We build survey instruments and sell them through dealers to land surveyors, quarries and power-line operators. They now want to map from the air with a crew of one, so we need a folding multirotor drone with its own laser-scanning survey unit.

1. Volume: 1,000 sets a year.
2. The survey unit uses an eye-safe laser to sweep a line across the flight track, at least 70° wide. A mapping camera beside it looks straight down.
3. The drone carries 2.7 kg on its payload connection, so that other instruments can follow. Payloads come off without tools, can't be fitted the wrong way round, and get 24 V and 50 W.
4. It flies for half an hour with the survey unit on. Take-off mass with the unit is at most 10.5 kg.
5. Folded, with propellers and survey unit off, it fits a case space of 500 x 500 x 500 mm. The arms open and lock by hand.
6. Batteries are changed by hand in the field. If one fails in flight, the drone must still land under power. A battery that isn't latched must bar take-off.
7. It survives a touchdown at 1 m/s, including one that lands on a single corner first.
8. It senses obstacles ahead, behind, on both sides, above and below.
9. It works in rain.
10. Dealers should be able to sell the set at about €25,000. The parts made to our drawings should cost under €1,800 a set, without tooling.
11. We are a machining and assembly shop. We can't lay up composites or wind motors, and assembly is by hand with ordinary tools.

## Design

**What half an hour costs**

I budget 8.4 kg with the survey unit on and 1,000 W in flight. Two 12-cell packs of 274 Wh hold 548 Wh, which is 33 minutes to empty. There is little to spare, so mass governs most choices below.

For gusts I want full thrust of twice the weight at the 10.5 kg limit: 2 x 10.5 x 9.81 = 206 N.

**Four arms, eight rotors**

Four folding propellers of 533 mm give about 46 N each at 4,500 rpm, or 184 N. That falls short. Larger propellers at the same speed would need torque in proportion to thrust to the power 5/4. For 212 N that is 1.5 x 1.19 = 1.8 N m, above the motor's 1.5 N m peak. Six arms would mean two more hinges, tubes and pods.

Instead, each pod carries a small second rotor on top, turning against the lower one. It adds about 7 N, and the total is 212 N. The price is four more motors for 28 N, and a flight controller that must share thrust by rotor size. All these thrusts are estimates for the test stand.

In a hover at 10.5 kg a lower rotor lifts about 22 N on average and needs 1.5 x 22 / 46 = 0.72 N m. With stators 9 mm high the lower motors would be rated at 0.8 N m, and a full payload under the nose would bring the front ones slightly above that. The stators are therefore 10 mm high, which lifts the rating to about 0.8 x 10 / 9 = 0.89 N m. Long flights with a full payload still need a heat test. With the larger packs asked for below and a full payload, about 0.9 kg heavier than the survey unit, the drone weighs 10.2 + 0.9 = 11.1 kg. The heat test must be flown at that mass, where a front lower rotor needs about 1.5 x 26 / 46 = 0.85 N m. It is driven directly. Two 8 x 16 x 5 mm ball bearings carry the shaft, and the lower one takes the thrust. Front and rear propeller tips pass about 67 mm apart.

**Arms that fold past one another**

With upright hinges, the front and rear arms on one side would fold into the same space. I lean the hinge axes by 22°. The front arms then fold back and down, dropping about 313 x sin 108° x sin 22° = 112 mm at the rotor. The rear ones fold forward and up, rising about 289 x sin 125° x sin 22° = 89 mm.

Each arm is designed for 55 N at the pod, which is 17 N m at a front hinge. A 7075 aluminium tongue, 14.54 mm thick, fills a 14.6 mm slot in a fork, so most of this moment passes from metal to metal. The lean has a cost: lift tries to fold the rear arms with 55 x 0.289 x sin 22° = 6.0 N m. The friction inserts on the pivot hold only 2 N m, enough for a folded arm's weight while the drone stands upright. A screwed sleeve therefore wedges over the joint and locks it. It takes eight turns to open, which is slow but can't spring loose.

The tubes are bought carbon, 25 mm outside and 23 mm inside. At the root 55 x 273 / 435 gives 35 MPa. Aluminium of the same size would be strong enough, but 90 g heavier over four arms.

**Two packs on one backbone**

One large pack would leave no power after a fault. Two packs slide in from the rear on either side of an extruded aluminium spine, each with its own switch and 60 A fuse. The hover draws 1,000 / 46.2 = 22 A, so one pack can carry a landing, but not the 70 A bursts. Once a pack drops out, the flight board holds all motors together to 55 A, as the other loads take about 2 A more. That leaves less thrust for gusts. One lever across the tail bars both packs, and a magnetic switch reports it shut. The packs are symmetrical, so one kind serves both sides.

A weld round the battery case would need a plastics welder, so we glue the case to its back with two-part polyurethane. Even if the seam had to carry the cells at 11 g, 1.21 x 11 x 9.81 = 131 N on about 700 mm² is only 0.19 MPa, where such a glue holds several.

**Landing on one skid end**

I take 365 N on a skid. On two skids this stops 8.4 kg from 1 m/s in about 11.5 mm of spring. The skid stands 111 mm outside its socket, so the legs try to spread with 41 N m. The nylon belly shouldn't carry that, so an aluminium beam ties the sockets together. Its 20 x 9 mm waist sees 365 x 111 / 270 = 150 MPa, where 6061-T6 yields at about 275. At 10.5 kg the load grows to about 408 N and the stress to 168 MPa.

At a skid's end the load also tips the leg fore and aft, with 365 x 151 = 55 N m. The beam's feet pass that into the nylon belly, and I haven't worked out the stress there yet.

**Hanging the survey unit under the nose**

Under the middle of the belly the unit would balance better, but it would cover the downward sensors. Under the nose it leaves their view straight down clear. A 2.7 kg payload there shifts about 6 N of lift from the rear pair of arms to the front pair, which I accept.

Four silicone dampers separate it from the motors' vibration. The touchdown case is 11 g on 2.7 kg, or 290 N. I estimate 104 MPa in the 3 mm damper plate, still to be tested. The coupling is a bayonet with a 40° turn and a sprung release pin. Its lugs stand at 30°, 135° and 270°, so it enters one way only.

**A strip wider than 70°**

A spinning pyramid mirror with six facets would sweep at most 60° per facet. Four facets give 90°, less what the beam's width takes at the edges. Laser, inertial unit and camera are screwed to one milled plate, so their angles to one another hold. Two lengths of one extruded box close over it from front and rear. The mirror runs in a closed cell, and the cooling air goes round it.

**Shapes for a thousand a year**

The made-part price rules out a machined fuselage. Frame and belly are glass-filled nylon; nose, tower and top are PC-ABS. All are injection moulded, mostly with 2 mm walls and 0.6° draft. The pod halves are die-cast A380: eight a set justify the dies, and the metal cools the speed controller and the upper motor.

Forks, tongues, motor parts and coupling suit our own machines. Each fork has two sets of screw holes, so two kinds serve four corners. Mount parts are laser-cut and bent sheet. Motor windings and magnets, tubes, cells, cameras, laser, mirror, computers and inertial unit are bought.

**Wires through moving joints**

Each arm has two supply wires and a signal lead. They pass through the fork's 14 mm bore, bend between the tongue's ears and snake in the tube, which gives the slack for folding. A rubber plug in the tube stops rain from the hinge. The payload lead crosses the dampers in a free loop. Each of the drone's 13 cameras has its own coaxial lead to the vision computer behind the nose.

**Building and repairing it**

Spine, power board and tower go on the frame first. Arms are built aside, pushed in and plugged. Then come fan, vision computer, tray, flight board and lid, the belly with its mount, the nose, legs, batteries, survey unit and propellers. Eight screws release the nose: its own four, and four that hold the mount's hanger in front of it. Changing a front arm is less handy, because both belly and nose must come off.

**Check against the brief**

The model below still lacks the larger packs; it can't be released until it has them.

- Eye safety: not shown. The laser's 1,535 nm wavelength helps, but its maker must confirm its class, also for a stopped mirror.
- Scan width: to be tested; 90° per facet before edge losses. The camera looks down through its own window.
- Payload: 2.7 kg to be tested at touchdown and for motor heat. Removal by hand and one-way fitting are met. Supply is met, at 24 V x 2.4 A = 58 W.
- Half an hour: missed. My sum of the pieces is nearer 9.3 kg than 8.4. Power then rises to about 1,165 W and the time falls to 28 minutes. The packs need 0.8 kg more cells: at the present 226 Wh/kg that makes 729 Wh, and at 10.2 kg with larger cases about 1,340 W and 33 minutes to empty. That leaves under three minutes to land in, so the half hour must be flown with them. Their room, and a full payload's thrust and landing loads, must be worked out again. At 11.1 kg twice the weight is 218 N, above the rotors' 212 N, so they must give more thrust or the mass must fall.
- Take-off mass: to be weighed. Both figures are below the limit, but 10.2 kg with the larger packs leaves only 0.3 kg for errors in my sum.
- Folded size: met, about 430 x 420 x 420 mm. The upper propellers have fixed blades, so they must come off for the case.
- Arms locked by hand: met.
- Batteries: change by hand is met, and the take-off bar is met in layout. Landing on one pack, at about 29 A, is to be tested.
- Touchdown: to be tested; the beam has margin against spreading, but the belly must first be calculated for a landing on one skid end.
- Obstacle sensing: met in layout, with a camera pair and a range sensor on each of six sides.
- Rain: to be tested. Gaskets, sealant, vent gauze and drains are provided.
- Price: not costed. Before release the made parts must be priced against €1,800 and the set against €25,000. Moulded covers, die-cast pods, shared forks, one battery and one box section serve it.
- Shop limits: met. Tubes and windings are bought, and the battery case is glued by hand.

One further weakness: the satellite antennas are only 100 mm apart, so they give position but no useful heading. That comes from the compass and inertial units.

design.py (build123d, millimetres) builds the pieces and their assembly, and ends with product, the parts list, where each made piece names the folder of its shop programs. Its other words: bodies: what moves as one, the first standing still; joins: how the copies of a body hold; joints: a tree, each at 0 in the pose drawn; flexible: thin and springy; stops: copies that meet at the end of a range; followers: pushed along until they touch; cables: drawn only; order: each copy with the way it comes from, and how far; show: about six seconds of the product at work; yearly: how many are made in a year; spec: the ratings, loads, sizes and flows of such a product; drives: what moves each axis; tools: tool points with their payload; balances: it walks, flies, swims or balances. Part 1 of 5:

FILE: design.py
"""Folding survey multirotor with a LiDAR unit under its nose. The nose points to -y."""

import functools
import math

from build123d import *


# ---------------------------------------------------------------- general
WALL = 2  # mouldings
DRAFT, CAST_DRAFT, CORE_DRAFT = 0.6, 1, 1.5  # mouldings; die castings outside and inside
SHUT_OFF = 3.5  # a notch's sides lean so far that the mould's halves shut on a slope
SHEET, STAY_T, LEAST_BEND = 3, 2, 2  # the mount's pressings, its two stays, and the least inner radius of a bend
M2_CLEAR, M3_CLEAR, M4_CLEAR, M2_SINK_D, SINK_D = 2.4, 3.4, 4.5, 4.48, 6.72
PILOT_22, PILOT_29 = 1.8, 2.4  # for thread-forming screws 2.2 and 2.9
BOND = 0.2  # play of a bonded seat, on the diameter
SQUEEZE = 1.03  # a rubber part over its seat
WASHER_T = 0.8
KEY_D, KEY_L, KEY_AT, KEY_NOTCH = 2, 4, 2, (2.1, 3.2)  # a dowel clocks each bonded tube by a notch in its end
PLUNGER_D, BALL_D, BALL_STROKE = 5, 3.5, 1  # ball plungers
PACK_VOLTS = 46.2  # twelve cells of 3.85 V

# ---------------------------------------------------------------- arms
ARM_Z = 277
FRONT_ROTOR, FRONT_HEADING, FRONT_REACH, FRONT_FOLD = (353, -297), -32, 313, 108
REAR_ROTOR, REAR_HEADING, REAR_REACH, REAR_FOLD = (311, 299), 45, 289, 125
HINGE_ROLL = 22  # the front arms fold back and down, the rear ones forward and up
TUBE_D, TUBE_BORE = 25, 23
FORK_D, FORK_SHOULDER, FORK_END, FORK_BORE = 32, -14, 20, 14
CONE_FROM, CONE_END_D, SLEEVE_FROM, SLEEVE_THREAD_FROM, SLEEVE_PITCH = 9, 30.5, 8, 24, 2  # the sleeve runs on M30x2 and wedges on the fork's cone
FORK_DOTS, FORK_DOT_D, FORK_DOT_DEEP = (132, 156, 180), 2, 0.6
SHANK_D, SHANK_END, SHANK_SCREWS = 24, -50, (-21, -44)
SLOT_W, SLOT_FLOOR, SLOT_CORNER, SLOT_FLARE, SLOT_FLARE_FROM = 14.6, -8, 3.2, 20, 18.5
FRONT_SLOT_BACK, REAR_SLOT_BACK = -8.9, -12.3  # each is its arm's folded stop
PIN_D, PIN_OFFSET = 4, 8
TONGUE_T, EAR_R, EAR_GAP, EAR_ROOT, HEEL = SLOT_W - 0.06, 5.25, 5.5, 9, 8  # its faces bear on the fork's cheeks
COLLAR_D, COLLAR_FROM, COLLAR_TO, SPIGOT_END, NECK_D = 30, 22, 40, 66, 27.2  # turned to the neck, the tongue's edges clear the slot's corners
HARNESS_WIRE, HARNESS_PITCH, HARNESS_GRIP = 2.4, 2.5, 3.5
SLACK_WAVES, SLACK_RISE, SLACK_PITCH = 5, 7, 33  # the harness snakes in the tube, and pays out 17 when the arm folds
TONGUE_BORE, TONGUE_HOLLOW, HOLLOW_FROM = 12, 20, 26
TUBE_PLUG_X, TUBE_DRAIN_X, TUBE_DRAIN_D = -40, -43, 3  # from the rotor axis: rain from the hinge stops at a plug and leaves the tube ahead of it
BRAKE_D, BRAKE_SEAT, BRAKE_HEAD_D, BRAKE_HEAD = 8, 12.5, 10, 4  # the friction inserts on which the arm turns
SLEEVE_D, SLEEVE_CORE, SLEEVE_END, SLEEVE_NOSE = 40, 36.8, 48, 30
SLEEVE_FLOOR, SLEEVE_RELIEF = 42, 3.15
FLUTE_D, FLUTE_R, FLUTE_END, CLICK_R, CLICK_Z, CLICK_L = 4, 14.3, 15.5, 15.45, 12, 5  # a sprung ball clicks into a flute under each rib
SLEEVE_RIBS, SLEEVE_RIB_W, SLEEVE_TAPER_FROM = 14, 4.2, 38

# ---------------------------------------------------------------- motor pods (x outward from the rotor axis, z from the tube's axis)
POD_MOUTH, POD_HALF, POD_TOP, POD_BOTTOM, POD_FLOOR = -38, 16.3, 22, -25, 2.5
POD_BARREL_D, POD_CHAMFER, POD_GAP, TUBE_STOP = 32, 8, 0.5, -3
POD_PEG_X, POD_PEG_D, POD_PEG_L = -22, 5, 2  # in a hole of the tube, against turning and pulling off
POD_SEAM = ((16, 0), (26, -19))
POD_CHIN = ((-22, -26.5), (-32, -14))
POD_SCREWS = [(x, y) for x in (-22, -7) for y in (-16.5, 16.5)]
POD_BOSS_D, POD_BOSS_TOP, POD_BOSS_LOW = 7.5, 13, -12
UPPER_X, TURRET_HALF, WELL_D, WELL_FLOOR = 14, 16.5, 28.6, 4
UPPER_SCREWS = [(-8, 0), (8, 0), (0, -9.5), (0, 9.5)]  # 16 x 19 motor pattern
UPPER_LEAD_AT, UPPER_LEAD_D, DRAINS, DRAIN_D = (7, 7), 5, (-45, 45), 2
POD_TAP, PEDESTAL_L, PEDESTAL_WALL = 8, 14, 2.4
POD_DRAINS = (-14.5, 9.5)  # one for each bay, at its floor
GAP_PAD, PAD_SQUEEZED, PAD_RECESS = (12, 22, 1), 0.8, 0.3  # the transistors' heat goes through it into the casting
LAMP_W, LAMP_H, LAMP_T, LAMP_Z, LAMP_SLOT_W, LAMP_SLOT_TOP = 11, 31, 1.5, -3.5, 8, -5
BEZEL, BEZEL_X = 2, 31.5  # the raised frame round the lens
ESC_X, ESC_W, ESC_Z, ESC_T, ESC_CLIP = (-20, 26), 24, -17.5, 1.2, 3.5
ESC_HOLES = [(-16.7, 0), (22.5, 0)]
ESC_FEED, ESC_BUS, ESC_PHASE, ESC_UPPER = (22.5, 7), (17.5, -10.3), (12.5, 6), (17, 0)  # where the leads meet the board

# ---------------------------------------------------------------- lower motors (z down from the pod's underside)
MOTOR_LEAN, MOTOR_D = 3, 67
MOTOR_SCREWS = [(x, y) for x in (-11, 11) for y in (-9, 9)]
PHASE_X, PHASE_D, PHASE_WIRE = 16, 7, 2.2
BASE_TOP_D, BASE_RIM, BASE_T, BASE_LIP, BASE_LIP_D, POST_D, POST_END = 46, -4, -5.5, -3.6, 13.5, 22, -22
BEARING_BORE, BEARING_D, BEARING_W, BEARING_SPLIT = 8, 16, 5, 10.6  # 688
BEARING_SEAT = BEARING_D + 0.02  # the lower outer ring is bonded in it, the upper one slides
PRELOAD_SPRING = (15.6, 12.8, 0.2, 0.9)  # wave washer: outside, bore, sheet, working height
STATOR_D, STATOR_TOP, STATOR_H, STATOR_SLOTS, COIL_OVER = 60, -9.5, 10, 24, 2.5
RING_D, RING_BORE, MAGNET_BORE, RING_TOP, RING_H, MAGNETS = 65, 62.6, 60.6, -8.5, 12, 28
BELL_TOP, BELL_FLOOR, BELL_LOW, BELL_BOSS, BELL_BOSS_D = -6.2, -24, -26.5, -30, 28
BELL_VENTS, BELL_VENT_W, BELL_VENT_FROM, BELL_VENT_TOP = 14, 6.5, 25, -22.5
BELL_GROOVE_Z, BELL_GROOVE_W, BELL_GROOVE_DEEP = -21.6, 0.7, 0.3
SHAFT_D, SHAFT_END, SHAFT_HEAD_D, SHAFT_TAP, SPACER_D = BEARING_BORE + 0.005, -33, 10, 8, 10.4  # ground to k5
HUB_T, HUB_W, HUB_BLOCK, HUB_CORNER, HUB_SCREWS, HUB_PLATE_T = 7, 19, (22.8, 26), 0.8, [(0, -9), (0, 9)], 2
BLADE_PIVOT, BLADE_LUG_T, BLADE_WASHER_T, BLADE_FOLD = 21, 4.4, 0.5, 90
BLADE_PIN_D, BLADE_PIN_THREAD, BLADE_PIN_SEAT, BLADE_SPRING_ROOM = 5, 4, 2, 0.6  # the shoulder is let into the hub and fits the plate
BLADE_WASHER_D, BLADE_WASHER_BORE, BLADE_SPRING_T, BLADE_SPRING_FREE = 10, 5.3, 0.2, 1.25  # the shims, and a curved spring washer of their outline
BLADE_GATE_R = 8.6  # a flat on the lug's rim, on which the gate's mark clears the hub
HUB_GAP = BLADE_LUG_T + 2 * BLADE_WASHER_T + BLADE_SPRING_ROOM
BLADE_Z = BELL_BOSS - HUB_T - BLADE_WASHER_T - BLADE_LUG_T / 2
# Radius, y of leading and trailing edge, z of both, thickness, thickness at the edges: 533 x 254 propeller.
LOWER_BLADE = [
    (36, 9.5, -9.5, 0, 0, 4.4, 4.4), (46, 11.5, -13, 1, -3, 4.4, 3), (58, 14, -21, 3, -11, 4.2, 1.7), (72, 15.5, -26, 4, -16.5, 4, 1.1),
    (89, 16, -28, 4, -16.5, 3.8, 1), (111, 15.5, -27, 4, -12, 3.5, 1), (140, 14, -24, 4, -7, 3, 1), (175, 12, -20, 4, -3.5, 2.6, 1),
    (210, 9.5, -16, 4, -1, 2.1, 1), (238, 6.5, -13, 4, 0.7, 1.7, 1), (256, 2.5, -11, 3.8, 1.7, 1.4, 1), (266.5, -3, -9.5, 3.1, 2.1, 1.1, 1)]

# ---------------------------------------------------------------- upper rotors (z from the tube's axis)
UPPER_MOTOR_D, UPPER_MOTOR_TOP, UPPER_SHAFT_D, UPPER_SHAFT_FLAT = 28, 33, 5, 2
UPPER_BLADE_Z, CAP_D, CAP_TOP, CAP_WELL_D, CAP_SEAT, CAP_POST_D = 40, 29, 52, 16, 44, 10
UPPER_BLADE = [
    (16, 7, -7, 0, 0, 4.4, 4.4), (27, 8, -9, 0.6, -1.8, 4.4, 2.8), (40, 11, -16, 2.5, -8, 4, 1.5), (55, 13, -21, 3.5, -12, 3.7, 1),
    (74, 13.5, -22, 3.5, -11, 3.4, 1), (100, 12.5, -20, 3.5, -6.5, 3, 1), (135, 10.5, -17, 3.5, -2.6, 2.5, 1), (170, 8, -13.5, 3.5, -0.3, 2, 1),
    (198, 5.5, -10.5, 3.5, 1.1, 1.6, 1), (217, 2, -8.5, 3.4, 2, 1.3, 1), (228, -2.5, -7.5, 2.9, 2.3, 1.1, 1)]

# ---------------------------------------------------------------- fuselage
DECK_Z, HULL_Z, BELLY_Z, KEEL_Z = 293, 264, 261, 251
HULL_HALF, HULL_WIDE, HULL_FLARE, HULL_REAR, HULL_CORNER, HULL_EDGE = 68, 87, (-32, -10), 86, 5, 3
STUB_HALF, STUB_END = 16.5, FORK_SHOULDER - 0.1
KEEL = [(26, -130.5), (40, -119), (40, -98), (65.5, -86), (65.5, -46), (56, -30), (56, 52), (38, 80)]
KEEL_SLOPE, KEEL_CORNER = 32, 10
BELLY_BLEND, RIB_ROOT = WALL / 2, 0.6  # radii in the belly's inside corners and at the foot of its ribs
BELLY_SCREWS = [(s * x, y) for s in (1, -1) for x, y in ((72, -13), (78, 40))]
DECK_WINDOW = (64, 22, -85)  # width, length, y: cables and cooling air
KERB_W, KERB_H, DECK_BEAD = 1.6, 2, 2  # a kerb round that window, and sealant along the foot of tower and nose
SPRUE_Y, SPRUE_PAD_D = -99.5, 6  # the sprue is cut off on a pad as high as the kerb
DECK_RIBS, DECK_RIB_H = (-67, 44), 9
RIB_T, STUB_RIB_L, STUB_RIB_OFF, STUB_RIB_SHIFT, BELLY_RIB_L, BELLY_RIB_OFF, BELLY_RIB_TOP = 1.8, 72, 3, 26, 152, 16.8, 266.5
BODY_HALF, BODY_TOP, BODY_CORNER = 63, 412, 7
NOSE_Y, NOSE_HALF, NOSE_SLOPE, NOSE_SEAM, NOSE_BLEND, APRON_HALF = -136, 33, 45, -102, 7, 39
NOSE_SEAL_T, NOSE_GAP = 1.5, 1  # the gasket between nose and tower, free and with the bosses met
NOSE_RIM, TOWER_Y = NOSE_SEAM - NOSE_GAP, -66
SENSOR_Z, EYE_X, EYE_Y, EYE_D, EYE_ROOT = 391, 49, -130, 18, (26, 38)
PILOT_X, PILOT_RING_D, PILOT_D, PILOT_PROUD = -10, 31, 24, 4
RANGER_X, RANGER_W, RANGER_L, RANGER_PROUD = 18, 10, 23, 3.5
CAMERA_D, CAMERA_FLAT, CAMERA_BODY_D, CAMERA_BODY, FUNNEL_D = 12, 5.4, 14.5, 8, 14.6
SENSOR_BARREL, RANGER_BODY, PILOT_BARREL, PILOT_BODY, LAMP_BARREL, LAMP_BODY = 2.7, 7, 5.5, 12, 2.3, 4  # each body seats on the wall's inside
CHEEK, CHEEK_DEEP = [(39, 297), (70, 297), (70, 372), (58, 372), (39, 358)], 0.5  # the sunk panel, in x and z
NOSE_DEEP = NOSE_SEAM - NOSE_Y + 2
NOSE_LOW_SCREW = (41, 330, -130.5, -118)  # x, z, y of the head's seat, y where the bosses meet
NOSE_HIGH_SCREW = (59, 385, -109, NOSE_SEAM)  # beside the eye, at the end of a scallop
NOSE_BOSS_D, NOSE_BOSS_L, NOSE_BOSS_FLARE, SCALLOP_D, SCALLOP_WALL = 12, 9, 17, 5, 1.4  # each screw's boss flares out into the cheek
TRAY_Z, TRAY_RIM, LID_RIM, TRAY_FRONT, TRAY_REAR, TRAY_CORNER = 385, 408, 408.5, TOWER_Y + 0.3, 112, 10
SIDE_SENSOR_Z, SIDE_CAMERAS, SIDE_RANGER, BAND_PROUD, BAND_H, REAR_CAMERA_X = 398, (-52, 66), 7, 1, 17, 38
LID_SCREWS = [(x, y) for x in (-53, 53) for y in (-28, 92)]
LID_CROWN, LID_CROWN_H, LID_WALL = (80, 140, 22), 1.8, 1.8  # width, length, y
TOP_CAMERAS, TOP_RANGER, TOP_BEACON, TOP_LAMP, LAMP_D = [(25, -31), (25, 75)], (25, 22), (0, -35), (0, 79), 12
GNSS_AT = [(-22, -28), (-22, 72)]  # under the lid
NOSE_RADIO_Z, TAIL_RADIO_Z, RADIO_L = 330, 275, 44  # one link antenna upright in the nose, one across the tail below the packs
SWITCH_AT, SWITCH_D, SWITCH_L = (-21.5, 100), 12, 16  # the aircraft's power button
LINK_SIZE, LINK_AT, LINK_SCREWS = (30, 24), (-43, 310), [(-11.5, 8.5), (11.5, -8.5)]  # the radio module on the tower (x, z)
LOW_BEACON, LOW_LAMP = (26, 38), (-26, 38)
LOW_CAMERAS, LOW_RANGER = [(-32, 58), (32, 58)], (0, 60)  # behind the payload
INLETS, INLET_W, INLET_L, INLET_Y, INLET_PITCH, BELLY_MESH = 9, 2.5, 16, -100, 5.5, (52, 20)
PORT_LEAD_AT, PORT_LEAD_D, PORT_LEAD_SLOT = (0, -70), 4, (15, 6)  # the slot passes the lead's plug
PORT_LOOP_R, PORT_GLAND_R, PORT_GLAND_Z = 12, 24, 6.5  # the lead crosses the dampers in a free loop, 80 long
SPINE_HALF, SPINE_WALL, SPINE_REAR, RAIL_HALF, RAIL_T, RAIL_LIP = 13, 1.3, 108, 18, 2, 4.5
SPINE_SCREWS, SPINE_PORT, SPINE_PAD = (-48, 12, 72), (8.8, 41), 4
SPINE_WEB, RAIL_MOUTH_D, SPINE_LEAD_Y, SPINE_LEAD_D = 3.7, 6, 92, 5
SPINE_Z = (DECK_Z + TRAY_Z) / 2
SMALL_FAN, SMALL_FAN_PITCH, SMALL_FAN_Z, FAN_T, FAN_BOSS = 30, 24, 320, 10, 5
VISION_SCREWS, VISION_Y = [(x, z) for x in (-38, 38) for z in (339.5, 379.5)], -76
SINK_HALF, SINK_Z, SINK_H = 30, (346, 380), 17  # the vision computer's fins
SHROUD_WALL, SHROUD_PLAY, SHROUD_DEEP, SHROUD_EAR, SHROUD_CORNER = 1.5, 0.7, 18, 8, 1
LID_SEAL_T = 0.8  # free; the lid's screws draw it down to the gap between the rims
LID_SEAL_Z = (TRAY_RIM + LID_RIM - LID_SEAL_T) / 2
TOWER_PORT = (30, 12, 398)  # width, height, z of the cable way into the tray
GATE_X, GATE_RELIEF = 30, (18, 4, 0.5)  # a pocket in the tower clears the gate marks of tray and lid
POWER_BOARD, POWER_AT, POWER_HOLES = (92, 96), (0, -14, 281), [(x, y) for x in (-41, 41) for y in (-43, 43)]
FLIGHT_BOARD, FLIGHT_AT, FLIGHT_HOLES = (80, 96), (0, 22, 393.5), [(x, y) for x in (-35, 35) for y in (-43, 43)]
SOFT_MOUNT_D, SOFT_MOUNT_NECK, SOFT_MOUNT_T = 5.8, 4.2, 1.5  # the flight board floats on silicone
BOARD_T, ARM_PLUG_X, PACK_PLUG_X = 1.6, 28, 11  # XT30 and XT60 plugs at the power board's ends
ARM_SIGNAL_SOCKET, PACK_SIGNAL_SOCKET = (40.5, 33), (40.5, -22)  # on the power board, mirrored
HARNESS_SOCKET, PORT_SOCKET, VISION_SOCKET, BELLY_SOCKETS = (-40.5, -4), (40.5, -4), (-17.5, 13.5), [(0, 43), (12, 43), (-12, 43)]  # on the power board
TRAY_SOCKETS = {"harness": (12, -43), "vision computer": (-6, -43), "radio": (-19, -43), "button": (-14, 43), "lever": (0, 43)}  # on the flight board
FLIGHT_SOCKETS = [(35, -15), (-35, -15), (35, 2), (35, -30), (11, 43), (22, 43)]  # range sensors and beacons
GNSS_SOCKETS = [(-26, -30), (-26, 20)]

# ---------------------------------------------------------------- batteries (y from the front face, z from the middle)
BATTERY_L, BATTERY_H, BATTERY_X, BATTERY_SHOULDER, BATTERY_CORNER = 163.8, 82, 83, 75, 5
BATTERY_Y = SPINE_REAR - BATTERY_L - 0.1
BATTERY_BEVEL, BATTERY_WALL = (18, 4, 7), 1.6  # front, rear, top and bottom
BATTERY_BACK, BATTERY_SEAM, BATTERY_RAIL_H, BATTERY_NOSE, BATTERY_TAPER = 13.3, 16.1, 87.2, 8, 1.4
GAUGE = (7, 44)  # recess on the front bevel
CONTACT_X, CONTACT_W, CONTACT_H, CONTACT_SCREWS, CONTACT_LEAD = 22, 11.8, 34, (-19, 19), -8
LEVER_L, LEVER_W, LEVER_HUB_D, LEVER_T, LEVER_BOSS, LEVER_GRIP, LEVER_STOP_R, LEVER_TURN = 68, 14, 25, 3.2, 5.9, 11, 8.5, 90
CONTACT_BASE, CONTACT_BLADES = (11, 46), (6, 28)
PLUG_SEAL_T, PLUG_SEAL_ROOM = 3, 2.2  # free and fitted: it keeps the pack against the lever over 0.5 of scatter each way
PLUG_DEEP = BATTERY_Y - PLUG_SEAL_ROOM - TOWER_Y
LEVER_RAMP, LEVER_RAMP_ANGLE = 1.9, 27  # its wings wedge the packs home
LEVER_PIN_L, LEVER_SLOT_W, LEVER_SLOT_SHORT, DETENT_L, DIMPLE_D = 6, 3.4, 1, 12, 2.8
MAGNET_AT, MAGNET_D, MAGNET_T, HALL_SIZE = (7.5, -6.2), 4, 2, (4, 14, 5)  # a Hall switch in the spine finds the shut lever

# ---------------------------------------------------------------- legs (z of socket, ferrule and collar along the leg, down from the belly)
LEG_Y, SKID_X, SKID_Z, LEG_SPLAY, LEG_TOP_Z, SKID_HALF = 12, 181, 15, 25, 253, 151
LEG_D, LEG_BORE = 22, 20
LEG_L = (LEG_TOP_Z - SKID_Z) / math.cos(math.radians(LEG_SPLAY))
LEG_TOP_X = SKID_X - (LEG_TOP_Z - SKID_Z) * math.tan(math.radians(LEG_SPLAY))
BLISTER, BLISTER_WALL = (35, 36, 68), 3  # width, length, x
SOCKET_D, SOCKET_BODY, SOCKET_L, SOCKET_THREAD, SOCKET_PITCH, SOCKET_BORE, SOCKET_ROOF = 32, 17, 26, 26, 1.5, 18, 8.5
RELIEF_W, SOCKET_RELIEF_D, NUT_RELIEF_D = 2.5, 23.8, 26.4  # behind the M26x1.5 threads
SOCKET_SCREWS, SOCKET_TAP, SOCKET_PIN_Z = [(x, y) for x in (-6.5, 6.5) for y in (-6.5, 6.5)], 8, -12
SOCKET_SPIGOT_D, SOCKET_SPIGOT_H = 24, BLISTER_WALL - 0.1  # short of the wall, so that the screws clamp the nylon
BEAM_W, BEAM_WAIST_L, BEAM_WAIST_R, BEAM_Z_SPAN = 20, 114, 3, (255.3, 264.3)  # a beam ties the two sockets together
BEAM_FOOT_L, BEAM_FOOT_W, BEAM_FOOT_T = 22, 29, 14
FERRULE_FLANGE_D, FERRULE_FLANGE_T, FERRULE_SPIGOT, FERRULE_BORE, FERRULE_TOP, NOTCH_W = 24, 2, 24, 14, -9, 3.1
NUT_D, NUT_TOP, NUT_END = 30, -18, -33
NUT_FLUTES, NUT_FLUTE_D, NUT_GRIP_R, NUT_GRIP_TOP = 10, 5, 16.8, -25
NUT_FLUTE_R, NUT_CLICK_R, NUT_CLICK_Z, FERRULE_WEB = 9.25, 10.9, -30.8, (-35, -27)  # a sprung ball in the ferrule clicks into the collar's lip
TEE_D, TEE_HALF, TEE_STEM_D, TEE_STEM, TEE_SEAT = 27.6, 17, 26.4, 36, 13
FOOT_D, FOOT_BORE, FOOT_BACK, FOOT_DEEP = 30, 21.4, 11, 5

# ---------------------------------------------------------------- damped mount and coupling
MOUNT_Y, BRACKET_Z, PLATE_Z = -132, 243, 226
MOUNT_LEGS, KNEE_R, MOUNT_LEG_W, MOUNT_DROOP, MOUNT_LEG_L, MOUNT_TAB_L, DAMPER_AT = (-40, 52, 128, 220), 58, 14, 40, 33, 11, 23
BRACKET_WINDOW, PLATE_R, PLATE_BORE, PLATE_ROOT_W = (62, 60, 3), 28, 22, 22
DAMPER_D = DAMPER_H = 15
HANGER_X, HANGER_Z, HANGER_TAB, HANGER_KNEE_Y, HANGER_FOOT_X, HANGER_FOOT_W, HANGER_FOOT_L = 15, 282, 7, -163, 33, 11, 11
HANGER_EYE_D, HANGER_BAR_W = 12, 5
INSERT_D, INSERT_L = 4, 4  # brass inserts in the frame take the hanger's screws
STAY_W, STAY_HEEL, STAY_RISE, STAY_FOOT, STAY_HOLE = 14, 8, 62, 12, 7
COUPLING_Z, COUPLING_D, COUPLING_BAND_D, COUPLING_BORE, COUPLING_DEEP = 200, 46, 48, 34, 19  # 50 mm class payload bayonet
RACE_D, RACE_Z, LUG_Z, LUGS, LUG_TIP, BAYONET_TURN, STOP_ANGLE = 40, (3.5, 7.65), 5.5, (30, 135, 270), 19.6, 40, 11.6  # uneven lugs: it goes on one way only
ENTRY_W, ENTRY_R, PLUNGER_Z, PLUNGER_TRAVEL, RAMP_FROM, RAMP_TOP_D = 5.4, 18.4, 13, 4, 11.5, 27  # the plug's ramp lifts the release pin
PLUNGER_ANGLE, CATCH_D, CATCH_FACE_D, CATCH_FACE_R = 180, 4.1, 5, 15  # the pin's hole starts on a spot face in the ramp
PORT_SCREWS = [(x, y) for x in (-11, 11) for y in (-11, 11)]
COLUMN_D, COLUMN_BAND_D, COLUMN_L, COLUMN_BORE, COLUMN_HOLLOW = 42, 44, 22, 22, 26
PADS_T, PADS_SEAT_D, PADS_KEY_ANGLE, PADS_KEY_R, PADS_KEY_UP = 10, 18, 90, 9.6, 1.7  # the pad block lies on a shoulder, and a dowel clocks it to the lugs
COLUMN_SCREWS = [(x, y) for x in (-12, 12) for y in (-12, 12)]

# ---------------------------------------------------------------- survey unit (z from the box's axis)
BOX_Z, BOX_W, BOX_H, BOX_WALL, BOX_CORNER = 118, 86, 104, 1.8, 2.5
BOX_FRONT, BOX_SEAM, BOX_REAR = -262, (-108, -104), -14
COVER_T, COVER_FLOOR, COVER_BEVEL, LIP_L, LIP_W, LIP_PLAY, LIP_SCREW, LIP_SCREW_X, LIP_SCREW_Z = 3, 1.8, 2, 6.5, 4.5, 0.1, 3.5, 22, 23
SEAT_WALL, SEAT_CORNER, SEAT_L = 1.4, 2, LIP_L + 0.3  # milled into the housings' ends, for the lips
VENTS, VENT_PITCH, VENT_W, VENT_L, VENT_ROWS = 13, 4.9, 2.2, 9.5, (12, 0)
LABEL = (42, 21, -32, 0.4)  # width, height, z, depth
SIDE_VENT_D, SIDE_VENT_PITCH = 2, 5
SIDE_VENTS = [(-249, 32, 11), (-245.5, 29.5, 10), (-118, 35, 11)]  # y, first z, count
MESH_T, FRONT_MESH, SIDE_MESH, TOP_MESH = 0.2, (66, 24.6), (8, 56), (67, 55)  # water-repellent gauze behind every vent
SIDE_MESH_AT = [(-247.2, 7), (-118.7, 10)]  # y, z
COMPUTER_X, COMPUTER_Y, COMPUTER_Z = (-41.2, -26), (-92, -38), (-47, 33)  # the survey computer, on the right wall
COMPUTER_SCREWS = [(y, z) for y in (-87, -43) for z in (-40, 26)]
CARD_AT, CARD_SLOT, CARD_SUNK = (-33.5, -65), (11, 20), 0.4  # its push-push microSD card is worked by a fingertip through the floor
BAY_Y, BAY_L, BAY_H, BAY_T, APERTURE, GLASS = -164, 34, 19, 1.5, (62, 20), (68, 26, 1.5)
FEET, FOOT_T, FOOT_SPACER, FOOT_PAD_D, LEAD_D = [(x, y) for x in (-35, 35) for y in (-182, -122)], 3, 5, 11, 15
GRILLE, GRILLE_Y, GRILLE_CELLS, GRILLE_HOLE, GRILLE_PITCH, GRILLE_T = (82, 62), -54, (10, 8), 4.5, 6.3, 2
GRILLE_SCREWS = [(x, GRILLE_Y + y) for x in (-37, 37) for y in (-25, 25)]
HOOD_LEAD_Y, HOOD_LEAD_D, CLINCH_D = -94.5, 4, 4.2
HOOD_Y, HOOD_W, HOOD_TOP_W, HOOD_L, HOOD_H = -96, 66, 40, 15, 24
PANEL_Y, PANEL_Z, PANEL_T, PANEL_BEVEL = (-82, -19), (-49, 34), 3.5, 1.5
BUTTON_AT, BUTTON_D, DATA_AT, DATA_D, PILOT_LAMPS, PILOT_LAMP_D = (-37, -8), 16, (-37, 20), 12, [(-55, 19), (-69, 19)], 8
LENS_Y, LENS_D = -70, 32
BIG_FAN, BIG_FAN_PITCH, BIG_FAN_Z, BIG_FAN_SEAT, FAN_BOSS_D, FAN_TAP = 40, 32, 6, COVER_T + LIP_L, 7, 6
BAFFLE, BAFFLE_T, BAFFLE_BORE = (80, 98), 1, 38  # it shuts the front cover's hollow, so that the fan draws only through the slots
CELL_W, CELL_Z, CELL_L, CELL_WALL, CELL_CORNER = 60, (-30.4, 28.4), 46, 1.5, 3.5  # the closed cell round mirror, lens and window
CELL_WINDOW, CELL_SCREWS, CELL_BOSS_L, CELL_COLLAR = (48, 20), [(-33.5, 4), (33.5, 4)], 8, 3
WINDOW_SEAL_W, WINDOW_SEAL_T, LENS_SEAL_D, LENS_SEAL_T = 3, 2, 31, 3  # foam, as free; fitted it is a third thinner
LASER_L, LASER_LENS_D = 34, 24
PILLARS, PILLAR_L, MOTOR_PLATE_T = [(x, z) for x in (-33.5, 33.5) for z in (-24, 32)], 85, 2.5
LASER_SCREWS, BEAM_Z = [(x, z) for x in (-18, 18) for z in (-23, 1)], -12
IMU_SCREWS, IMU_Z = [(-17, 27), (17, 27)], 27
MAPPER_SCREWS = [(x, z) for x in (-28, 28) for z in (-12, 4)]
CHASSIS_PORTS = [(0, 41, 44, 7), (0, -37, 56, 12)]  # x, z, width, height
SCAN_SCREWS, SCAN_MOTOR_L = [(x, z) for x in (-9, 9) for z in (-9, 9)], 14
MIRROR_D, MIRROR_H, MIRROR_TOP, MIRROR_BORE, MIRROR_FLAT = 50, 23, 6, 6, 2.5  # four facets at 45 degrees
PAYLOAD_SOCKETS = {"port": (0, 38), "inertial unit": (16, 38), "laser": (-18, -38), "scan motor": (-20, 38), "fan": (-11, 29), "camera": (0, 0), "antenna": (8, 27),
                   "button": (22, -10), "computer": (4, -38), "lamp 1": (22, 12), "lamp 2": (22, 3)}
PAYLOAD_LOOP_R, PAYLOAD_LOOP_Y = 10, -37  # each lead has a turn of slack ahead of the board
PAYLOAD_BOARD, PAYLOAD_HOLES = (74, 92), [(x, z) for x in (-33, 33) for z in (-42, 42)]

UP, DOWN, FORE, AFT = (0, 0, 1), (0, 0, -1), (0, -1, 0), (0, 1, 0)
CUT = Mode.SUBTRACT


# ================================================================ features that many pieces share
def sin(angle):
    return math.sin(math.radians(angle))


def cos(angle):
    return math.cos(math.radians(angle))


def tan(angle):
    return math.tan(math.radians(angle))


def polar(radius, angle):
    return radius * cos(angle), radius * sin(angle)


def both(half):
    """A closed outline from its half at +x."""
    return [*half, *((-x, y) for x, y in reversed(half))]


def facing(at, along, x=None):
    """The place at a point whose z points along."""
    return Location(Plane(at, z_dir=along) if x is None else Plane(at, x_dir=x, z_dir=along))


def level(z):
    return Plane.XY.offset(z)


def front(y):
    """The upright plane at y, seen from the nose: its axes are x and z, and it faces forward."""
    return Plane.XZ.offset(-y)


def side(x):
    """The upright plane at x: its axes are y and z."""
    return Plane.YZ.offset(x)


def outline(points, corner=0, inset=0):
    with BuildSketch() as sketch:
        Polygon(*points, align=None)
        if corner:
            fillet(sketch.vertices(), corner)
        if inset:
            offset(amount=-inset, kind=Kind.INTERSECTION)
    return sketch.sketch


def rounded(width, height, corner, at=(0, 0)):
    with BuildSketch() as sketch, Locations(at):
        if corner >= min(width, height) / 2:
            SlotOverall(max(width, height), min(width, height), rotation=90 * (height > width))
        else:
            RectangleRounded(width, height, corner)
    return sketch.sketch


def circle(d, at=(0, 0)):
    with BuildSketch() as sketch, Locations(at):
        Circle(d / 2)
    return sketch.sketch


def prism(sketch, plane, height, draft=0, edge=0):
    """The sketch raised from the plane (sunk, if height is negative), narrowing by draft, its far edge rounded."""
    face = plane * sketch.face()
    way = plane.z_dir * math.copysign(1, height)
    with BuildPart() as part:
        extrude(face if face.normal_at().dot(way) > 0 else -face, amount=abs(height), taper=draft)
        if edge:
            fillet(part.faces().sort_by(Axis(plane.origin, way))[-1].edges(), edge)
    return part.part


def peg(at, along, d, length, draft=0):
    """A round pin or hole of diameter d at its root."""
    plane = Plane(at, z_dir=along)
    return Solid.make_cone(d / 2, d / 2 - length * tan(draft), length, plane) if draft else Solid.make_cylinder(d / 2, length, plane)


def drilled(at, along, d, depth, core):
    """A blind tapped hole: its thread, and the core hole with the drill's point beyond it."""
    foot = Vector(at) + Vector(along) * (depth + 1)
    return peg(at, along, d, depth).fuse(peg(at, along, core, depth + 1), Solid.make_cone(core / 2, 0, core / 2 / tan(59), Plane(foot, z_dir=along)))


def block(x, y, z):
    return Solid.make_box(x[1] - x[0], y[1] - y[0], z[1] - z[0], Plane((x[0], y[0], z[0])))


def turned(outer, inner=None):
    """The solid about z between two lines of (radius, z) that run the same way."""
    inner = inner or [(0, outer[0][1]), (0, outer[-1][1])]
    with BuildPart() as part:
        with BuildSketch(Plane.XZ):
            Polygon(*outer, *reversed(inner), align=None)
        revolve(axis=Axis.Z)
    return part.part


def inside_corners(part, least=15):
    """The edges in which two faces meet hollow, turning by more than least degrees."""
    sides = {}
    for face in part.faces():
        for edge in face.edges():
            sides.setdefault(edge, []).append(face.normal_at(edge @ 0.5))
    return [edge for edge, normals in sides.items() if normals[0].cross(normals[-1]).dot(edge % 0.5) < -sin(least)]


def ring(outer, bore, length):
    with BuildPart() as part:
        add(peg((0, 0, 0), UP, outer, length))
        add(peg((0, 0, 0), UP, bore, length), mode=CUT)
    return part.part


def pierced(sketch, *holes):
    """The sketch less round holes (x, y, diameter)."""
    with BuildSketch() as result:
        add(sketch)
        for x, y, d in holes:
            with Locations((x, y)):
                Circle(d / 2, mode=CUT)
    return result.sketch


def flatted(d, flat):
    """A circle with one flat, which lies at +x."""
    with BuildSketch() as sketch:
        Circle(d / 2)
        split(bisect_by=side(flat), keep=Keep.BOTTOM)
    return sketch.sketch


def bend_radius(thickness):
    return max(LEAST_BEND, thickness)


def bend_axis(angle, thickness):
    """How far above the sheet's underside a bend's axis lies."""
    return thickness + bend_radius(thickness) if angle > 0 else -bend_radius(thickness)


def flats(root, flange, thickness=SHEET):
    """Where each flat of a flange begins. A flange is a list of (bend angle, spans across the bend, the flat's sketch, its length)."""
    places = []
    for angle, _, _, length in flange:
        axis = bend_axis(angle, thickness)
        places.append(root * Pos(0, 0, axis) * Rot(0, -angle, 0) * Pos(0, 0, -axis))
        root = places[-1] * Pos(length, 0, 0)
    return places


def pressing(base, flanges, thickness=SHEET):
    """A flat base with flanges (root, flange) bent from it."""
    with BuildPart() as part:
        extrude(base, amount=thickness, dir=UP)
        for root, flange in flanges:
            for (angle, spans, sketch, length), place in zip(flange, flats(root, flange, thickness)):
                for y0, y1 in spans:
                    edge = Face(Wire.make_polygon([(0, y0, 0), (0, y1, 0), (0, y1, thickness), (0, y0, thickness)]))
                    add(Solid.revolve(edge, abs(angle), Axis((0, 0, bend_axis(angle, thickness)), (0, -angle, 0))).moved(root))
                extrude(sketch.moved(place), amount=thickness, dir=Plane(place).z_dir)
                root = place * Pos(length, 0, 0)
    return part.part


def strip(length, width, corner=0):
    """A flat that starts at x = 0, with its far corners rounded."""
    with BuildSketch() as sketch:
        Rectangle(length, width, align=(Align.MIN, Align.CENTER))
        if corner:
            fillet(sketch.vertices().group_by(Axis.X)[-1], corner)
    return sketch.sketch


# ================================================================ fuselage
def arm_place(rotor, heading, reach, hand=1):
    """x along the arm from its hinge, z up."""
    x, y = rotor[0] - reach * cos(heading), rotor[1] - reach * sin(heading)
    return Pos(hand * x, y, ARM_Z) * Rot(0, 0, heading if hand > 0 else 180 - heading)


ARMS = {
    "front left": arm_place(FRONT_ROTOR, FRONT_HEADING, FRONT_REACH),
    "front right": arm_place(FRONT_ROTOR, FRONT_HEADING, FRONT_REACH, -1),
    "rear left": arm_place(REAR_ROTOR, REAR_HEADING, REAR_REACH),
    "rear right": arm_place(REAR_ROTOR, REAR_HEADING, REAR_REACH, -1),
}
LEGS = [Pos(hand * LEG_TOP_X, LEG_Y, LEG_TOP_Z) * Rot(0, -hand * LEG_SPLAY, 0) for hand in (1, -1)]


def point(place, *at):
    return tuple((place * Pos(*at)).position)


def way(place, *along):
    return tuple(Vector(point(place, *along)) - place.position)


def crossing(a, b, c, d):
    """Where the line through a and b meets that through c and d."""
    t = ((c[0] - a[0]) * (d[1] - c[1]) - (c[1] - a[1]) * (d[0] - c[0])) / ((b[0] - a[0]) * (d[1] - c[1]) - (b[1] - a[1]) * (d[0] - c[0]))
    return a[0] + t * (b[0] - a[0]), a[1] + t * (b[1] - a[1])


def nose_line(inset=0):
    """The nose's front corner and a far point of its slanted cheek, in plan."""
    x, y = NOSE_HALF - inset * tan(NOSE_SLOPE / 2), NOSE_Y + inset
    return (x, y), (x + 50, y + 50 * tan(NOSE_SLOPE))


def hull_plan(inset=0):
    def stub(arm, across):
        return [point(ARMS[arm], x, across, 0)[:2] for x in (STUB_END, SHANK_END)]

    def upright(x):
        return (x, 0), (x, 1)

    cheek = nose_line(WALL + 0.1)
    a, b, c, d = stub("front left", -STUB_HALF), stub("front left", STUB_HALF), stub("rear left", -STUB_HALF), stub("rear left", STUB_HALF)
    half = [cheek[0], crossing(*cheek, *a), a[0], b[0], crossing(*b, *upright(HULL_HALF)), (HULL_HALF, HULL_FLARE[0]), (HULL_WIDE, HULL_FLARE[1]),
            crossing(*c, *upright(HULL_WIDE)), c[0], d[0], crossing(*d, (0, HULL_REAR), (1, HULL_REAR))]
    return outline(both(half), HULL_CORNER, inset)


def shank_seats():
    """The room that the four fork shanks take."""
    return [peg(point(arm, SHANK_END - 1, 0, 0), way(arm, 1, 0, 0), SHANK_D, -SHANK_END) for arm in ARMS.values()]


def stub_mouth():
    """From a shank's seat down to the frame's foot."""
    (x, z), low = polar(SHANK_D / 2, SHUT_OFF), HULL_Z - ARM_Z - 1
    return outline(both([(x + (z - low) * tan(SHUT_OFF), low), (x, z)]))


def shank_screws():
    return [point(arm, x, 0, 0)[:2] for arm in ARMS.values() for x in SHANK_SCREWS]


@functools.cache
def frame_skin():
    return prism(hull_plan(), level(HULL_Z), DECK_Z - HULL_Z, DRAFT, HULL_EDGE)


def hanger_pilots():
    return [peg((x, NOSE_Y, HANGER_Z), AFT, INSERT_D, 8) for x in (-HANGER_X, HANGER_X)]


@functools.cache
def make_frame(drill=True):
    roof = DECK_Z - WALL
    with BuildPart() as inner:
        for y in DECK_RIBS:
            add(prism(rounded(2 * HULL_WIDE, 1.6, 0.5, (0, y)), level(roof + 1), -DECK_RIB_H - 1, DRAFT))
        for x, y in shank_screws():
            add(peg((x, y, roof + 1), DOWN, 8, 5, 1))
        for x, y in BELLY_SCREWS:
            add(peg((x, y, roof + 1), DOWN, 7, roof + 1 - HULL_Z, DRAFT))
        for x, y in POWER_HOLES:
            add(peg((POWER_AT[0] + x, POWER_AT[1] + y, roof + 1), DOWN, 6.5, roof + 1 - POWER_AT[2], DRAFT))
        for x in (-HANGER_X, HANGER_X):
            add(prism(rounded(9, 4, 1, (x, NOSE_Y + 5)), level(roof + 1), HANGER_Z - 5 - roof, DRAFT))
        for name, arm in ARMS.items():  # two ribs take each fork's inner screw to the side walls; one stops short of the slanted cheek
            shift = {"front left": STUB_RIB_SHIFT, "front right": -STUB_RIB_SHIFT}.get(name, 0)
            for at in ((SHANK_SCREWS[1] + STUB_RIB_OFF, 0), (SHANK_SCREWS[1] - STUB_RIB_OFF, shift)):
                add(prism(rounded(RIB_T, STUB_RIB_L, 0.5, at), level(roof + 1 - ARM_Z), ARM_Z - roof, DRAFT).moved(arm))
    with BuildPart() as frame:
        add(frame_skin())
        add(prism(hull_plan(WALL), level(HULL_Z), roof - HULL_Z, DRAFT, HULL_EDGE - WALL) - inner.part, mode=CUT)
        add(shank_seats(), mode=CUT)
        add([prism(stub_mouth(), side(STUB_END - 6), 7).moved(arm) for arm in ARMS.values()], mode=CUT)
        add(prism(rounded(*(size + 2 * KERB_W for size in DECK_WINDOW[:2]), 4 + KERB_W, (0, DECK_WINDOW[2])), level(DECK_Z), KERB_H, DRAFT))
        add(peg((0, SPRUE_Y, DECK_Z), UP, SPRUE_PAD_D, KERB_H, DRAFT))
        add(prism(rounded(*DECK_WINDOW[:2], 4, (0, DECK_WINDOW[2])), level(DECK_Z), -WALL - 1), mode=CUT)
        add(prism(rounded(*DECK_WINDOW[:2], 4, (0, DECK_WINDOW[2])), level(DECK_Z), KERB_H, -DRAFT), mode=CUT)
        add([peg((x, y, ARM_Z), UP, M3_CLEAR, 20) for x, y in shank_screws() + [(0, y) for y in SPINE_SCREWS]], mode=CUT)
        add([peg((x, y, HULL_Z), UP, PILOT_29 + 0.1, 24, DRAFT) for x, y in BELLY_SCREWS], mode=CUT)
        add([peg((POWER_AT[0] + x, POWER_AT[1] + y, POWER_AT[2]), UP, PILOT_29, 10, DRAFT) for x, y in POWER_HOLES], mode=CUT)
        if drill:
            add(hanger_pilots(), mode=CUT)
    return frame.part


def blister(hand, inset=0):
    """The swelling under which a leg socket sits."""
    with BuildPart() as part:
        add(prism(rounded(BLISTER[0] - 2 * inset, BLISTER[1] - 2 * inset, 9 - inset, (hand * BLISTER[2], LEG_Y)), level(HULL_Z - 1 + bool(inset)), -25, 1.5))
        add(block((-40, 40), (-40, 40), (-40, BLISTER_WALL * bool(inset))).moved(LEGS[hand < 0]), mode=CUT)
    return part.part


@functools.cache
def belly_skin():
    with BuildPart() as skin:
        add(prism(hull_plan(), level(HULL_Z), BELLY_Z - HULL_Z, 3, 1.5))
        add(prism(outline(both(KEEL), KEEL_CORNER), level(BELLY_Z), KEEL_Z - BELLY_Z, KEEL_SLOPE, 2.5))
        add([blister(1), blister(-1)])
        fillet(inside_corners(skin.part), BELLY_BLEND)
    return skin.part


def camera_hole(seat, depth=4):
    """A seat's z points out through the wall; the flat keeps the camera's rows in line."""
    return prism(flatted(CAMERA_D + BOND, CAMERA_FLAT + BOND / 2), Plane(seat).offset(-0.5), depth)


def ranger_hole(seat, depth=4):
    return prism(rounded(RANGER_W + BOND, RANGER_L + BOND, RANGER_L), Plane(seat).offset(-0.5), depth)


def lamp_hole(seat):
    return prism(circle(LAMP_D + BOND), Plane(seat).offset(-0.5), 4)


def flat_seats(z, out, cameras, ranger, ranger_x, lamps):
    """The cameras', range sensors' and lamps' seats on a level wall."""
    return ([facing((*at, z), out, (1, 0, 0)) for at in cameras], [facing((*ranger, z), out, ranger_x)], [facing((*at, z), out, (1, 0, 0)) for at in lamps])


def sensor_holes(seats):
    return [hole(seat) for hole, row in zip((camera_hole, ranger_hole, lamp_hole), seats) for seat in row]


BELLY_SEATS = flat_seats(KEEL_Z + WALL, DOWN, LOW_CAMERAS, LOW_RANGER, AFT, (LOW_BEACON, LOW_LAMP))
LID_SEATS = flat_seats(BODY_TOP + LID_CROWN_H - LID_WALL, UP, TOP_CAMERAS, TOP_RANGER, (1, 0, 0), (TOP_BEACON, TOP_LAMP))

NOSE_SEATS = ([facing((x, EYE_Y + 1.5 * WALL, SENSOR_Z), FORE, DOWN) for x in (-EYE_X, EYE_X)],
              [facing((RANGER_X, NOSE_Y - RANGER_PROUD + SENSOR_BARREL, SENSOR_Z), FORE, (1, 0, 0))], [])


def spigot_holes():
    """Upright, so that they draw; the leg sockets' spigots stand aslant in them."""
    return [peg((*point(leg, 0, 0, BLISTER_WALL / 2)[:2], HULL_Z), DOWN, SOCKET_SPIGOT_D + 0.6, 20, DRAFT / 2) for leg in LEGS]


@functools.cache
def make_belly():
    keel_room = outline(both(KEEL), KEEL_CORNER, WALL / cos(KEEL_SLOPE))
    with BuildPart() as room:
        add([prism(keel_room, level(BELLY_Z), KEEL_Z + WALL - BELLY_Z, KEEL_SLOPE, BELLY_BLEND), prism(keel_room, level(BELLY_Z), HULL_Z - BELLY_Z)])
        fillet(room.edges().filter_by_position(Axis.Z, BELLY_Z - 0.01, BELLY_Z + 0.01), BELLY_BLEND)
    with BuildPart() as ribs:  # they stiffen the keel between the legs
        for y in (LEG_Y - BELLY_RIB_OFF, LEG_Y + BELLY_RIB_OFF):
            add(prism(rounded(BELLY_RIB_L, RIB_T, 0.5, (0, y)), level(KEEL_Z + 1), BELLY_RIB_TOP - KEEL_Z - 1, DRAFT))
        add(belly_skin().fuse(prism(hull_plan(WALL), level(HULL_Z - 1), BELLY_RIB_TOP - HULL_Z + 2)), mode=Mode.INTERSECT)
    with BuildPart() as belly:
        add(belly_skin())
        add(room.part, mode=CUT)
        plain = belly.part
        add(ribs.solids())
        add([peg((x, y, HULL_Z), UP, 7, 1.8, 3) for x, y in shank_screws()])  # saddles
        fillet(new_edges(plain, ribs.part, combined=belly.part).filter_by(lambda edge: edge.bounding_box().max.Z < HULL_Z + 0.01), RIB_ROOT)
        add([blister(1, 2.4), blister(-1, 2.4)], mode=CUT)
        add(shank_seats(), mode=CUT)
        add([peg((x, y, KEEL_Z - 1), UP, M3_CLEAR, 20) for x, y in shank_screws() + BELLY_SCREWS + [point(p, 0, 0, 0)[:2] for p in stay_tops()]], mode=CUT)
        add(sensor_holes(BELLY_SEATS), mode=CUT)
        add([prism(rounded(INLET_W, INLET_L, INLET_W, ((k - INLETS // 2) * INLET_PITCH, INLET_Y)), level(KEEL_Z - 1), 4) for k in range(INLETS)], mode=CUT)
        add(prism(rounded(*PORT_LEAD_SLOT, 2, PORT_LEAD_AT), level(KEEL_Z - 1), 4), mode=CUT)
        add(prism(rounded(2 * BLISTER[2] - 16, BEAM_W + 1, 1, (0, LEG_Y)), level(HULL_Z + 1), BEAM_Z_SPAN[0] - HULL_Z - 1.3, DRAFT), mode=CUT)
        add(spigot_holes(), mode=CUT)
    return belly.part


def arch(low, inset=0):
    """The section that nose and tower share, open below."""
    with BuildSketch() as sketch:
        with Locations((0, low)):
            Rectangle(2 * (BODY_HALF - inset), BODY_TOP - inset - low, align=(Align.CENTER, Align.MIN))
        fillet(sketch.vertices().group_by(Axis.Y)[-1], BODY_CORNER - inset)
    return sketch.sketch


def rim_band():
    """Where the gasket lies between nose and tower."""
    return arch(DECK_Z) - arch(DECK_Z - 10, WALL)


def nose_plan(inset):
    with BuildSketch() as plan:
        Polygon(*both(nose_line(inset)), align=None)
        fillet(plan.vertices().group_by(Axis.Y)[0], NOSE_BLEND - inset)
    return plan.sketch


def nose_form(inset):
    with BuildPart() as form:
        add(prism(nose_plan(inset), level(HULL_Z - 20), BODY_TOP - HULL_Z + 30))
        add(prism(arch(HULL_Z - 10 - inset, inset), front(NOSE_SEAM), NOSE_DEEP, DRAFT), mode=Mode.INTERSECT)
        brow = [e for e in form.edges() if e.bounding_box().max.Y < NOSE_SEAM - 1 and e.bounding_box().max.Z > BODY_TOP - BODY_CORNER - 1
                and (e.bounding_box().min.Z > BODY_TOP - BODY_CORNER - 1 or abs(e.center().X) > BODY_HALF - inset - 1)]
        fillet(brow, inset / 2 or 2.2)
        for x in (-EYE_X, EYE_X):
            with BuildSketch(front(NOSE_SEAM - 3)), Locations((x, SENSOR_Z)):
                Ellipse(*(size / 2 - inset for size in EYE_ROOT))
            with BuildSketch(front(EYE_Y + 1.5 * inset)), Locations((x, SENSOR_Z)):
                Circle(EYE_D / 2 - 0.6 * inset)
            loft(ruled=True)
    return form.part


def scallops(wall=0):
    """The driver's way along each eye to the high screw."""
    x, z, seat, _ = NOSE_HIGH_SCREW
    return [peg((s * x, seat + wall, z), FORE, SCALLOP_D + 2 * wall, seat + wall - EYE_Y + 1, -DRAFT) for s in (1, -1)]


@functools.cache
def nose_skin():
    with BuildPart() as skin:
        add(nose_form(0))
        panels = [prism(outline([(s * x, z) for x, z in CHEEK]), front(NOSE_SEAM), NOSE_DEEP) for s in (1, -1)]
        add([panel - prism(outline(both(nose_line(CHEEK_DEEP))), level(HULL_Z), BODY_TOP - HULL_Z) for panel in panels], mode=CUT)
        add(peg((PILOT_X, NOSE_Y, SENSOR_Z), FORE, PILOT_RING_D, PILOT_PROUD, 10))
        add(prism(rounded(RANGER_W + 6, RANGER_L + 6, RANGER_L, (RANGER_X, SENSOR_Z)), front(NOSE_Y), RANGER_PROUD, 12))
        for x, z, seat, _ in (NOSE_LOW_SCREW, NOSE_HIGH_SCREW):
            add([peg((s * x, seat + NOSE_BOSS_L, z), FORE, NOSE_BOSS_D, NOSE_BOSS_L, NOSE_BOSS_FLARE) for s in (1, -1)])
        add(scallops(), mode=CUT)
        lean, tip = NOSE_DEEP * tan(DRAFT), NOSE_SEAM + 1 - NOSE_DEEP
        add(prism(outline([(NOSE_SEAM + 1, HULL_Z), (tip, HULL_Z + lean), (tip, 200), (NOSE_SEAM + 1, 200)]), side(-80), 160), mode=CUT)
        for s in (1, -1):  # the cheeks stand on the front stubs
            notch = outline([(s * APRON_HALF, 230), (s * 90, 230), (s * 90, DECK_Z + lean), (s * (APRON_HALF - lean), DECK_Z + lean)])
            add(prism(notch, front(tip), -NOSE_DEEP, DRAFT), mode=CUT)
        split(bisect_by=front(NOSE_RIM), keep=Keep.TOP)
    return skin.part


@functools.cache
def make_nose():
    with BuildPart() as nose:
        add(nose_skin())
        add(nose_form(WALL) - scallops(SCALLOP_WALL), mode=CUT)
        for x, z, seat, meet in (NOSE_LOW_SCREW, NOSE_HIGH_SCREW):
            add([peg((s * x, seat + 1, z), AFT, 6.4, meet - seat - 1, DRAFT) for s in (1, -1)])
            add([peg((s * x, meet, z), FORE, 2.8, meet - seat + 1, DRAFT) for s in (1, -1)], mode=CUT)
        add(prism(rim_band(), front(NOSE_RIM), -NOSE_GAP), mode=CUT)
        add(sensor_holes(NOSE_SEATS), mode=CUT)
        add(prism(rounded(RANGER_W + 2.4, RANGER_L + 2.4, RANGER_L), Plane(NOSE_SEATS[1][0]), -RANGER_BODY), mode=CUT)
        add(peg((PILOT_X, NOSE_Y + WALL + 1, SENSOR_Z), FORE, PILOT_D + BOND + 0.1, 8, DRAFT), mode=CUT)
        add([peg((x, NOSE_Y - 1, HANGER_Z), AFT, M3_CLEAR, 4) for x in (-HANGER_X, HANGER_X)], mode=CUT)
    return nose.part


@functools.cache
def tower_skin():
    return prism(arch(DECK_Z), front(NOSE_SEAM), NOSE_SEAM - TOWER_Y, DRAFT)


def spine_ports():
    return [(x, SPINE_Z + z) for x in (-SPINE_PORT[0], SPINE_PORT[0]) for z in (-SPINE_PORT[1], SPINE_PORT[1])]


def small_fan_screws():
    return [(s * SMALL_FAN_PITCH / 2, SMALL_FAN_Z + s * SMALL_FAN_PITCH / 2) for s in (1, -1)]


def link_screws():
    return [(LINK_AT[0] + x, LINK_AT[1] + z) for x, z in LINK_SCREWS]


def boss_cores():
    return [peg((s * x, TOWER_Y, z), FORE, 4.2, TOWER_Y - meet - 11, DRAFT) for x, z, _, meet in (NOSE_LOW_SCREW, NOSE_HIGH_SCREW) for s in (1, -1)]


def gate_relief():
    return prism(rounded(*GATE_RELIEF[:2], 1, (GATE_X, TRAY_RIM)), front(TOWER_Y), GATE_RELIEF[2], 20)


def tower_room():
    return prism(arch(DECK_Z - 10, WALL), front(NOSE_SEAM), NOSE_SEAM - TOWER_Y + WALL, DRAFT, WALL / 2)


@functools.cache
def make_tower():
    back = TOWER_Y - WALL
    with BuildPart() as tower:
        add(tower_skin())
        add(tower_room(), mode=CUT)
        for x, z, _, meet in (NOSE_LOW_SCREW, NOSE_HIGH_SCREW):  # bosses cored from the rear
            for s in (1, -1):
                boss = prism(rounded(7.4 + 6 * (meet == NOSE_SEAM), 7.4, 7.4, (s * (x + 3 * (meet == NOSE_SEAM)), z)), front(back + 1), back + 1 - meet, DRAFT)
                add(boss & prism(arch(DECK_Z, 1), front(TOWER_Y), 70))
                add(peg((s * x, meet, z), AFT, PILOT_22, 12, DRAFT), mode=CUT)
        add(boss_cores(), mode=CUT)
        add(peg((0, back, SMALL_FAN_Z), FORE, SMALL_FAN + 0.6, FAN_BOSS, 1))  # fan duct
        add(peg((0, back - FAN_BOSS, SMALL_FAN_Z), AFT, SMALL_FAN - 2.4, FAN_BOSS, 1), mode=CUT)
        for x, z in small_fan_screws():
            add(peg((x, back, z), FORE, 6, FAN_BOSS, 1))
            add(peg((x, back - FAN_BOSS, z), AFT, PILOT_29, FAN_BOSS + WALL, DRAFT), mode=CUT)
        for x, z in VISION_SCREWS:
            add(peg((x, back, z), FORE, 6.4, back - VISION_Y, 1))
            add(peg((x, VISION_Y, z), AFT, PILOT_29, back - VISION_Y + 0.8, DRAFT), mode=CUT)
        for x, z in link_screws():
            add(peg((x, back, z), FORE, 5, FAN_BOSS, 1))
            add(peg((x, back - FAN_BOSS, z), AFT, PILOT_22, FAN_BOSS + 0.8, DRAFT), mode=CUT)
        windows = [rounded(21, 24, 9, (0, SMALL_FAN_Z)), rounded(*TOWER_PORT[:2], 4, (0, TOWER_PORT[2]))]
        windows += [rounded(8, 11, 3, (x, SPINE_Z + CONTACT_LEAD)) for x in (-CONTACT_X, CONTACT_X)]
        add([prism(window, front(TOWER_Y), WALL) for window in windows], mode=CUT)
        add(gate_relief(), mode=CUT)
        screws = spine_ports() + [(x, SPINE_Z + z) for x in (-CONTACT_X, CONTACT_X) for z in CONTACT_SCREWS]
        add([peg((x, TOWER_Y, z), FORE, M3_CLEAR, WALL) for x, z in screws], mode=CUT)
    return tower.part


SHROUD = front(VISION_Y - BOARD_T)


def shroud_form(inset):
    """Narrow round the fan, wide round the fins, and open at the top."""
    thick, (_, low), (_, high) = SHROUD_PLAY + SHROUD_WALL, VISION_SCREWS[2], VISION_SCREWS[3]
    fan, fins, foot = SMALL_FAN / 2 + thick - inset, SINK_HALF + thick - inset, SMALL_FAN_Z - SMALL_FAN / 2 - thick + inset
    waist, top = low - SHROUD_EAR / 2 + inset, high + SHROUD_EAR / 2 + 2 * inset
    with BuildPart() as form:
        add(prism(outline(both([(fan, foot), (fan, waist), (fins, waist), (fins, top)]), SHROUD_CORNER), SHROUD, SHROUD_DEEP - inset, DRAFT, inset / 2))
        if not inset:
            split(bisect_by=Plane((0, SHROUD.origin.Y, top), z_dir=(0, -sin(SHUT_OFF), cos(SHUT_OFF))), keep=Keep.BOTTOM)
    return form.part


@functools.cache
def make_shroud():
    """The fan can draw its air only down through the vision computer's fins."""
    with BuildPart() as shroud:
        add(shroud_form(0))
        add([prism(rounded(SHROUD_EAR + 3, SHROUD_EAR, 1, (x - math.copysign(1.5, x), z)), SHROUD, SHROUD_WALL) for x, z in VISION_SCREWS])
        add(shroud_form(SHROUD_WALL), mode=CUT)
        add([prism(circle(3.2, at), SHROUD, SHROUD_WALL) for at in VISION_SCREWS], mode=CUT)
    return shroud.part


def tray_plan(inset=0):
    with BuildSketch() as sketch:
        with Locations((0, TRAY_FRONT + inset)):
            Rectangle(2 * (BODY_HALF - 0.3 - inset), TRAY_REAR - TRAY_FRONT - 2 * inset, align=(Align.CENTER, Align.MIN))
        fillet(sketch.vertices().group_by(Axis.Y)[-1], TRAY_CORNER - inset)
        fillet(sketch.vertices().group_by(Axis.Y)[0], 3.5 - inset)
    return sketch.sketch


def band(hand):
    """The raised panel that carries the sideways sensors."""
    length = SIDE_CAMERAS[1] - SIDE_CAMERAS[0] + 20
    return prism(rounded(length, BAND_H, 4, (sum(SIDE_CAMERAS) / 2, SIDE_SENSOR_Z)), side(hand * (BODY_HALF - 1)), hand * (1 + BAND_PROUD), 20)


@functools.cache
def tray_skin():
    return prism(tray_plan(), level(TRAY_RIM), TRAY_Z - TRAY_RIM, DRAFT, 2.5)
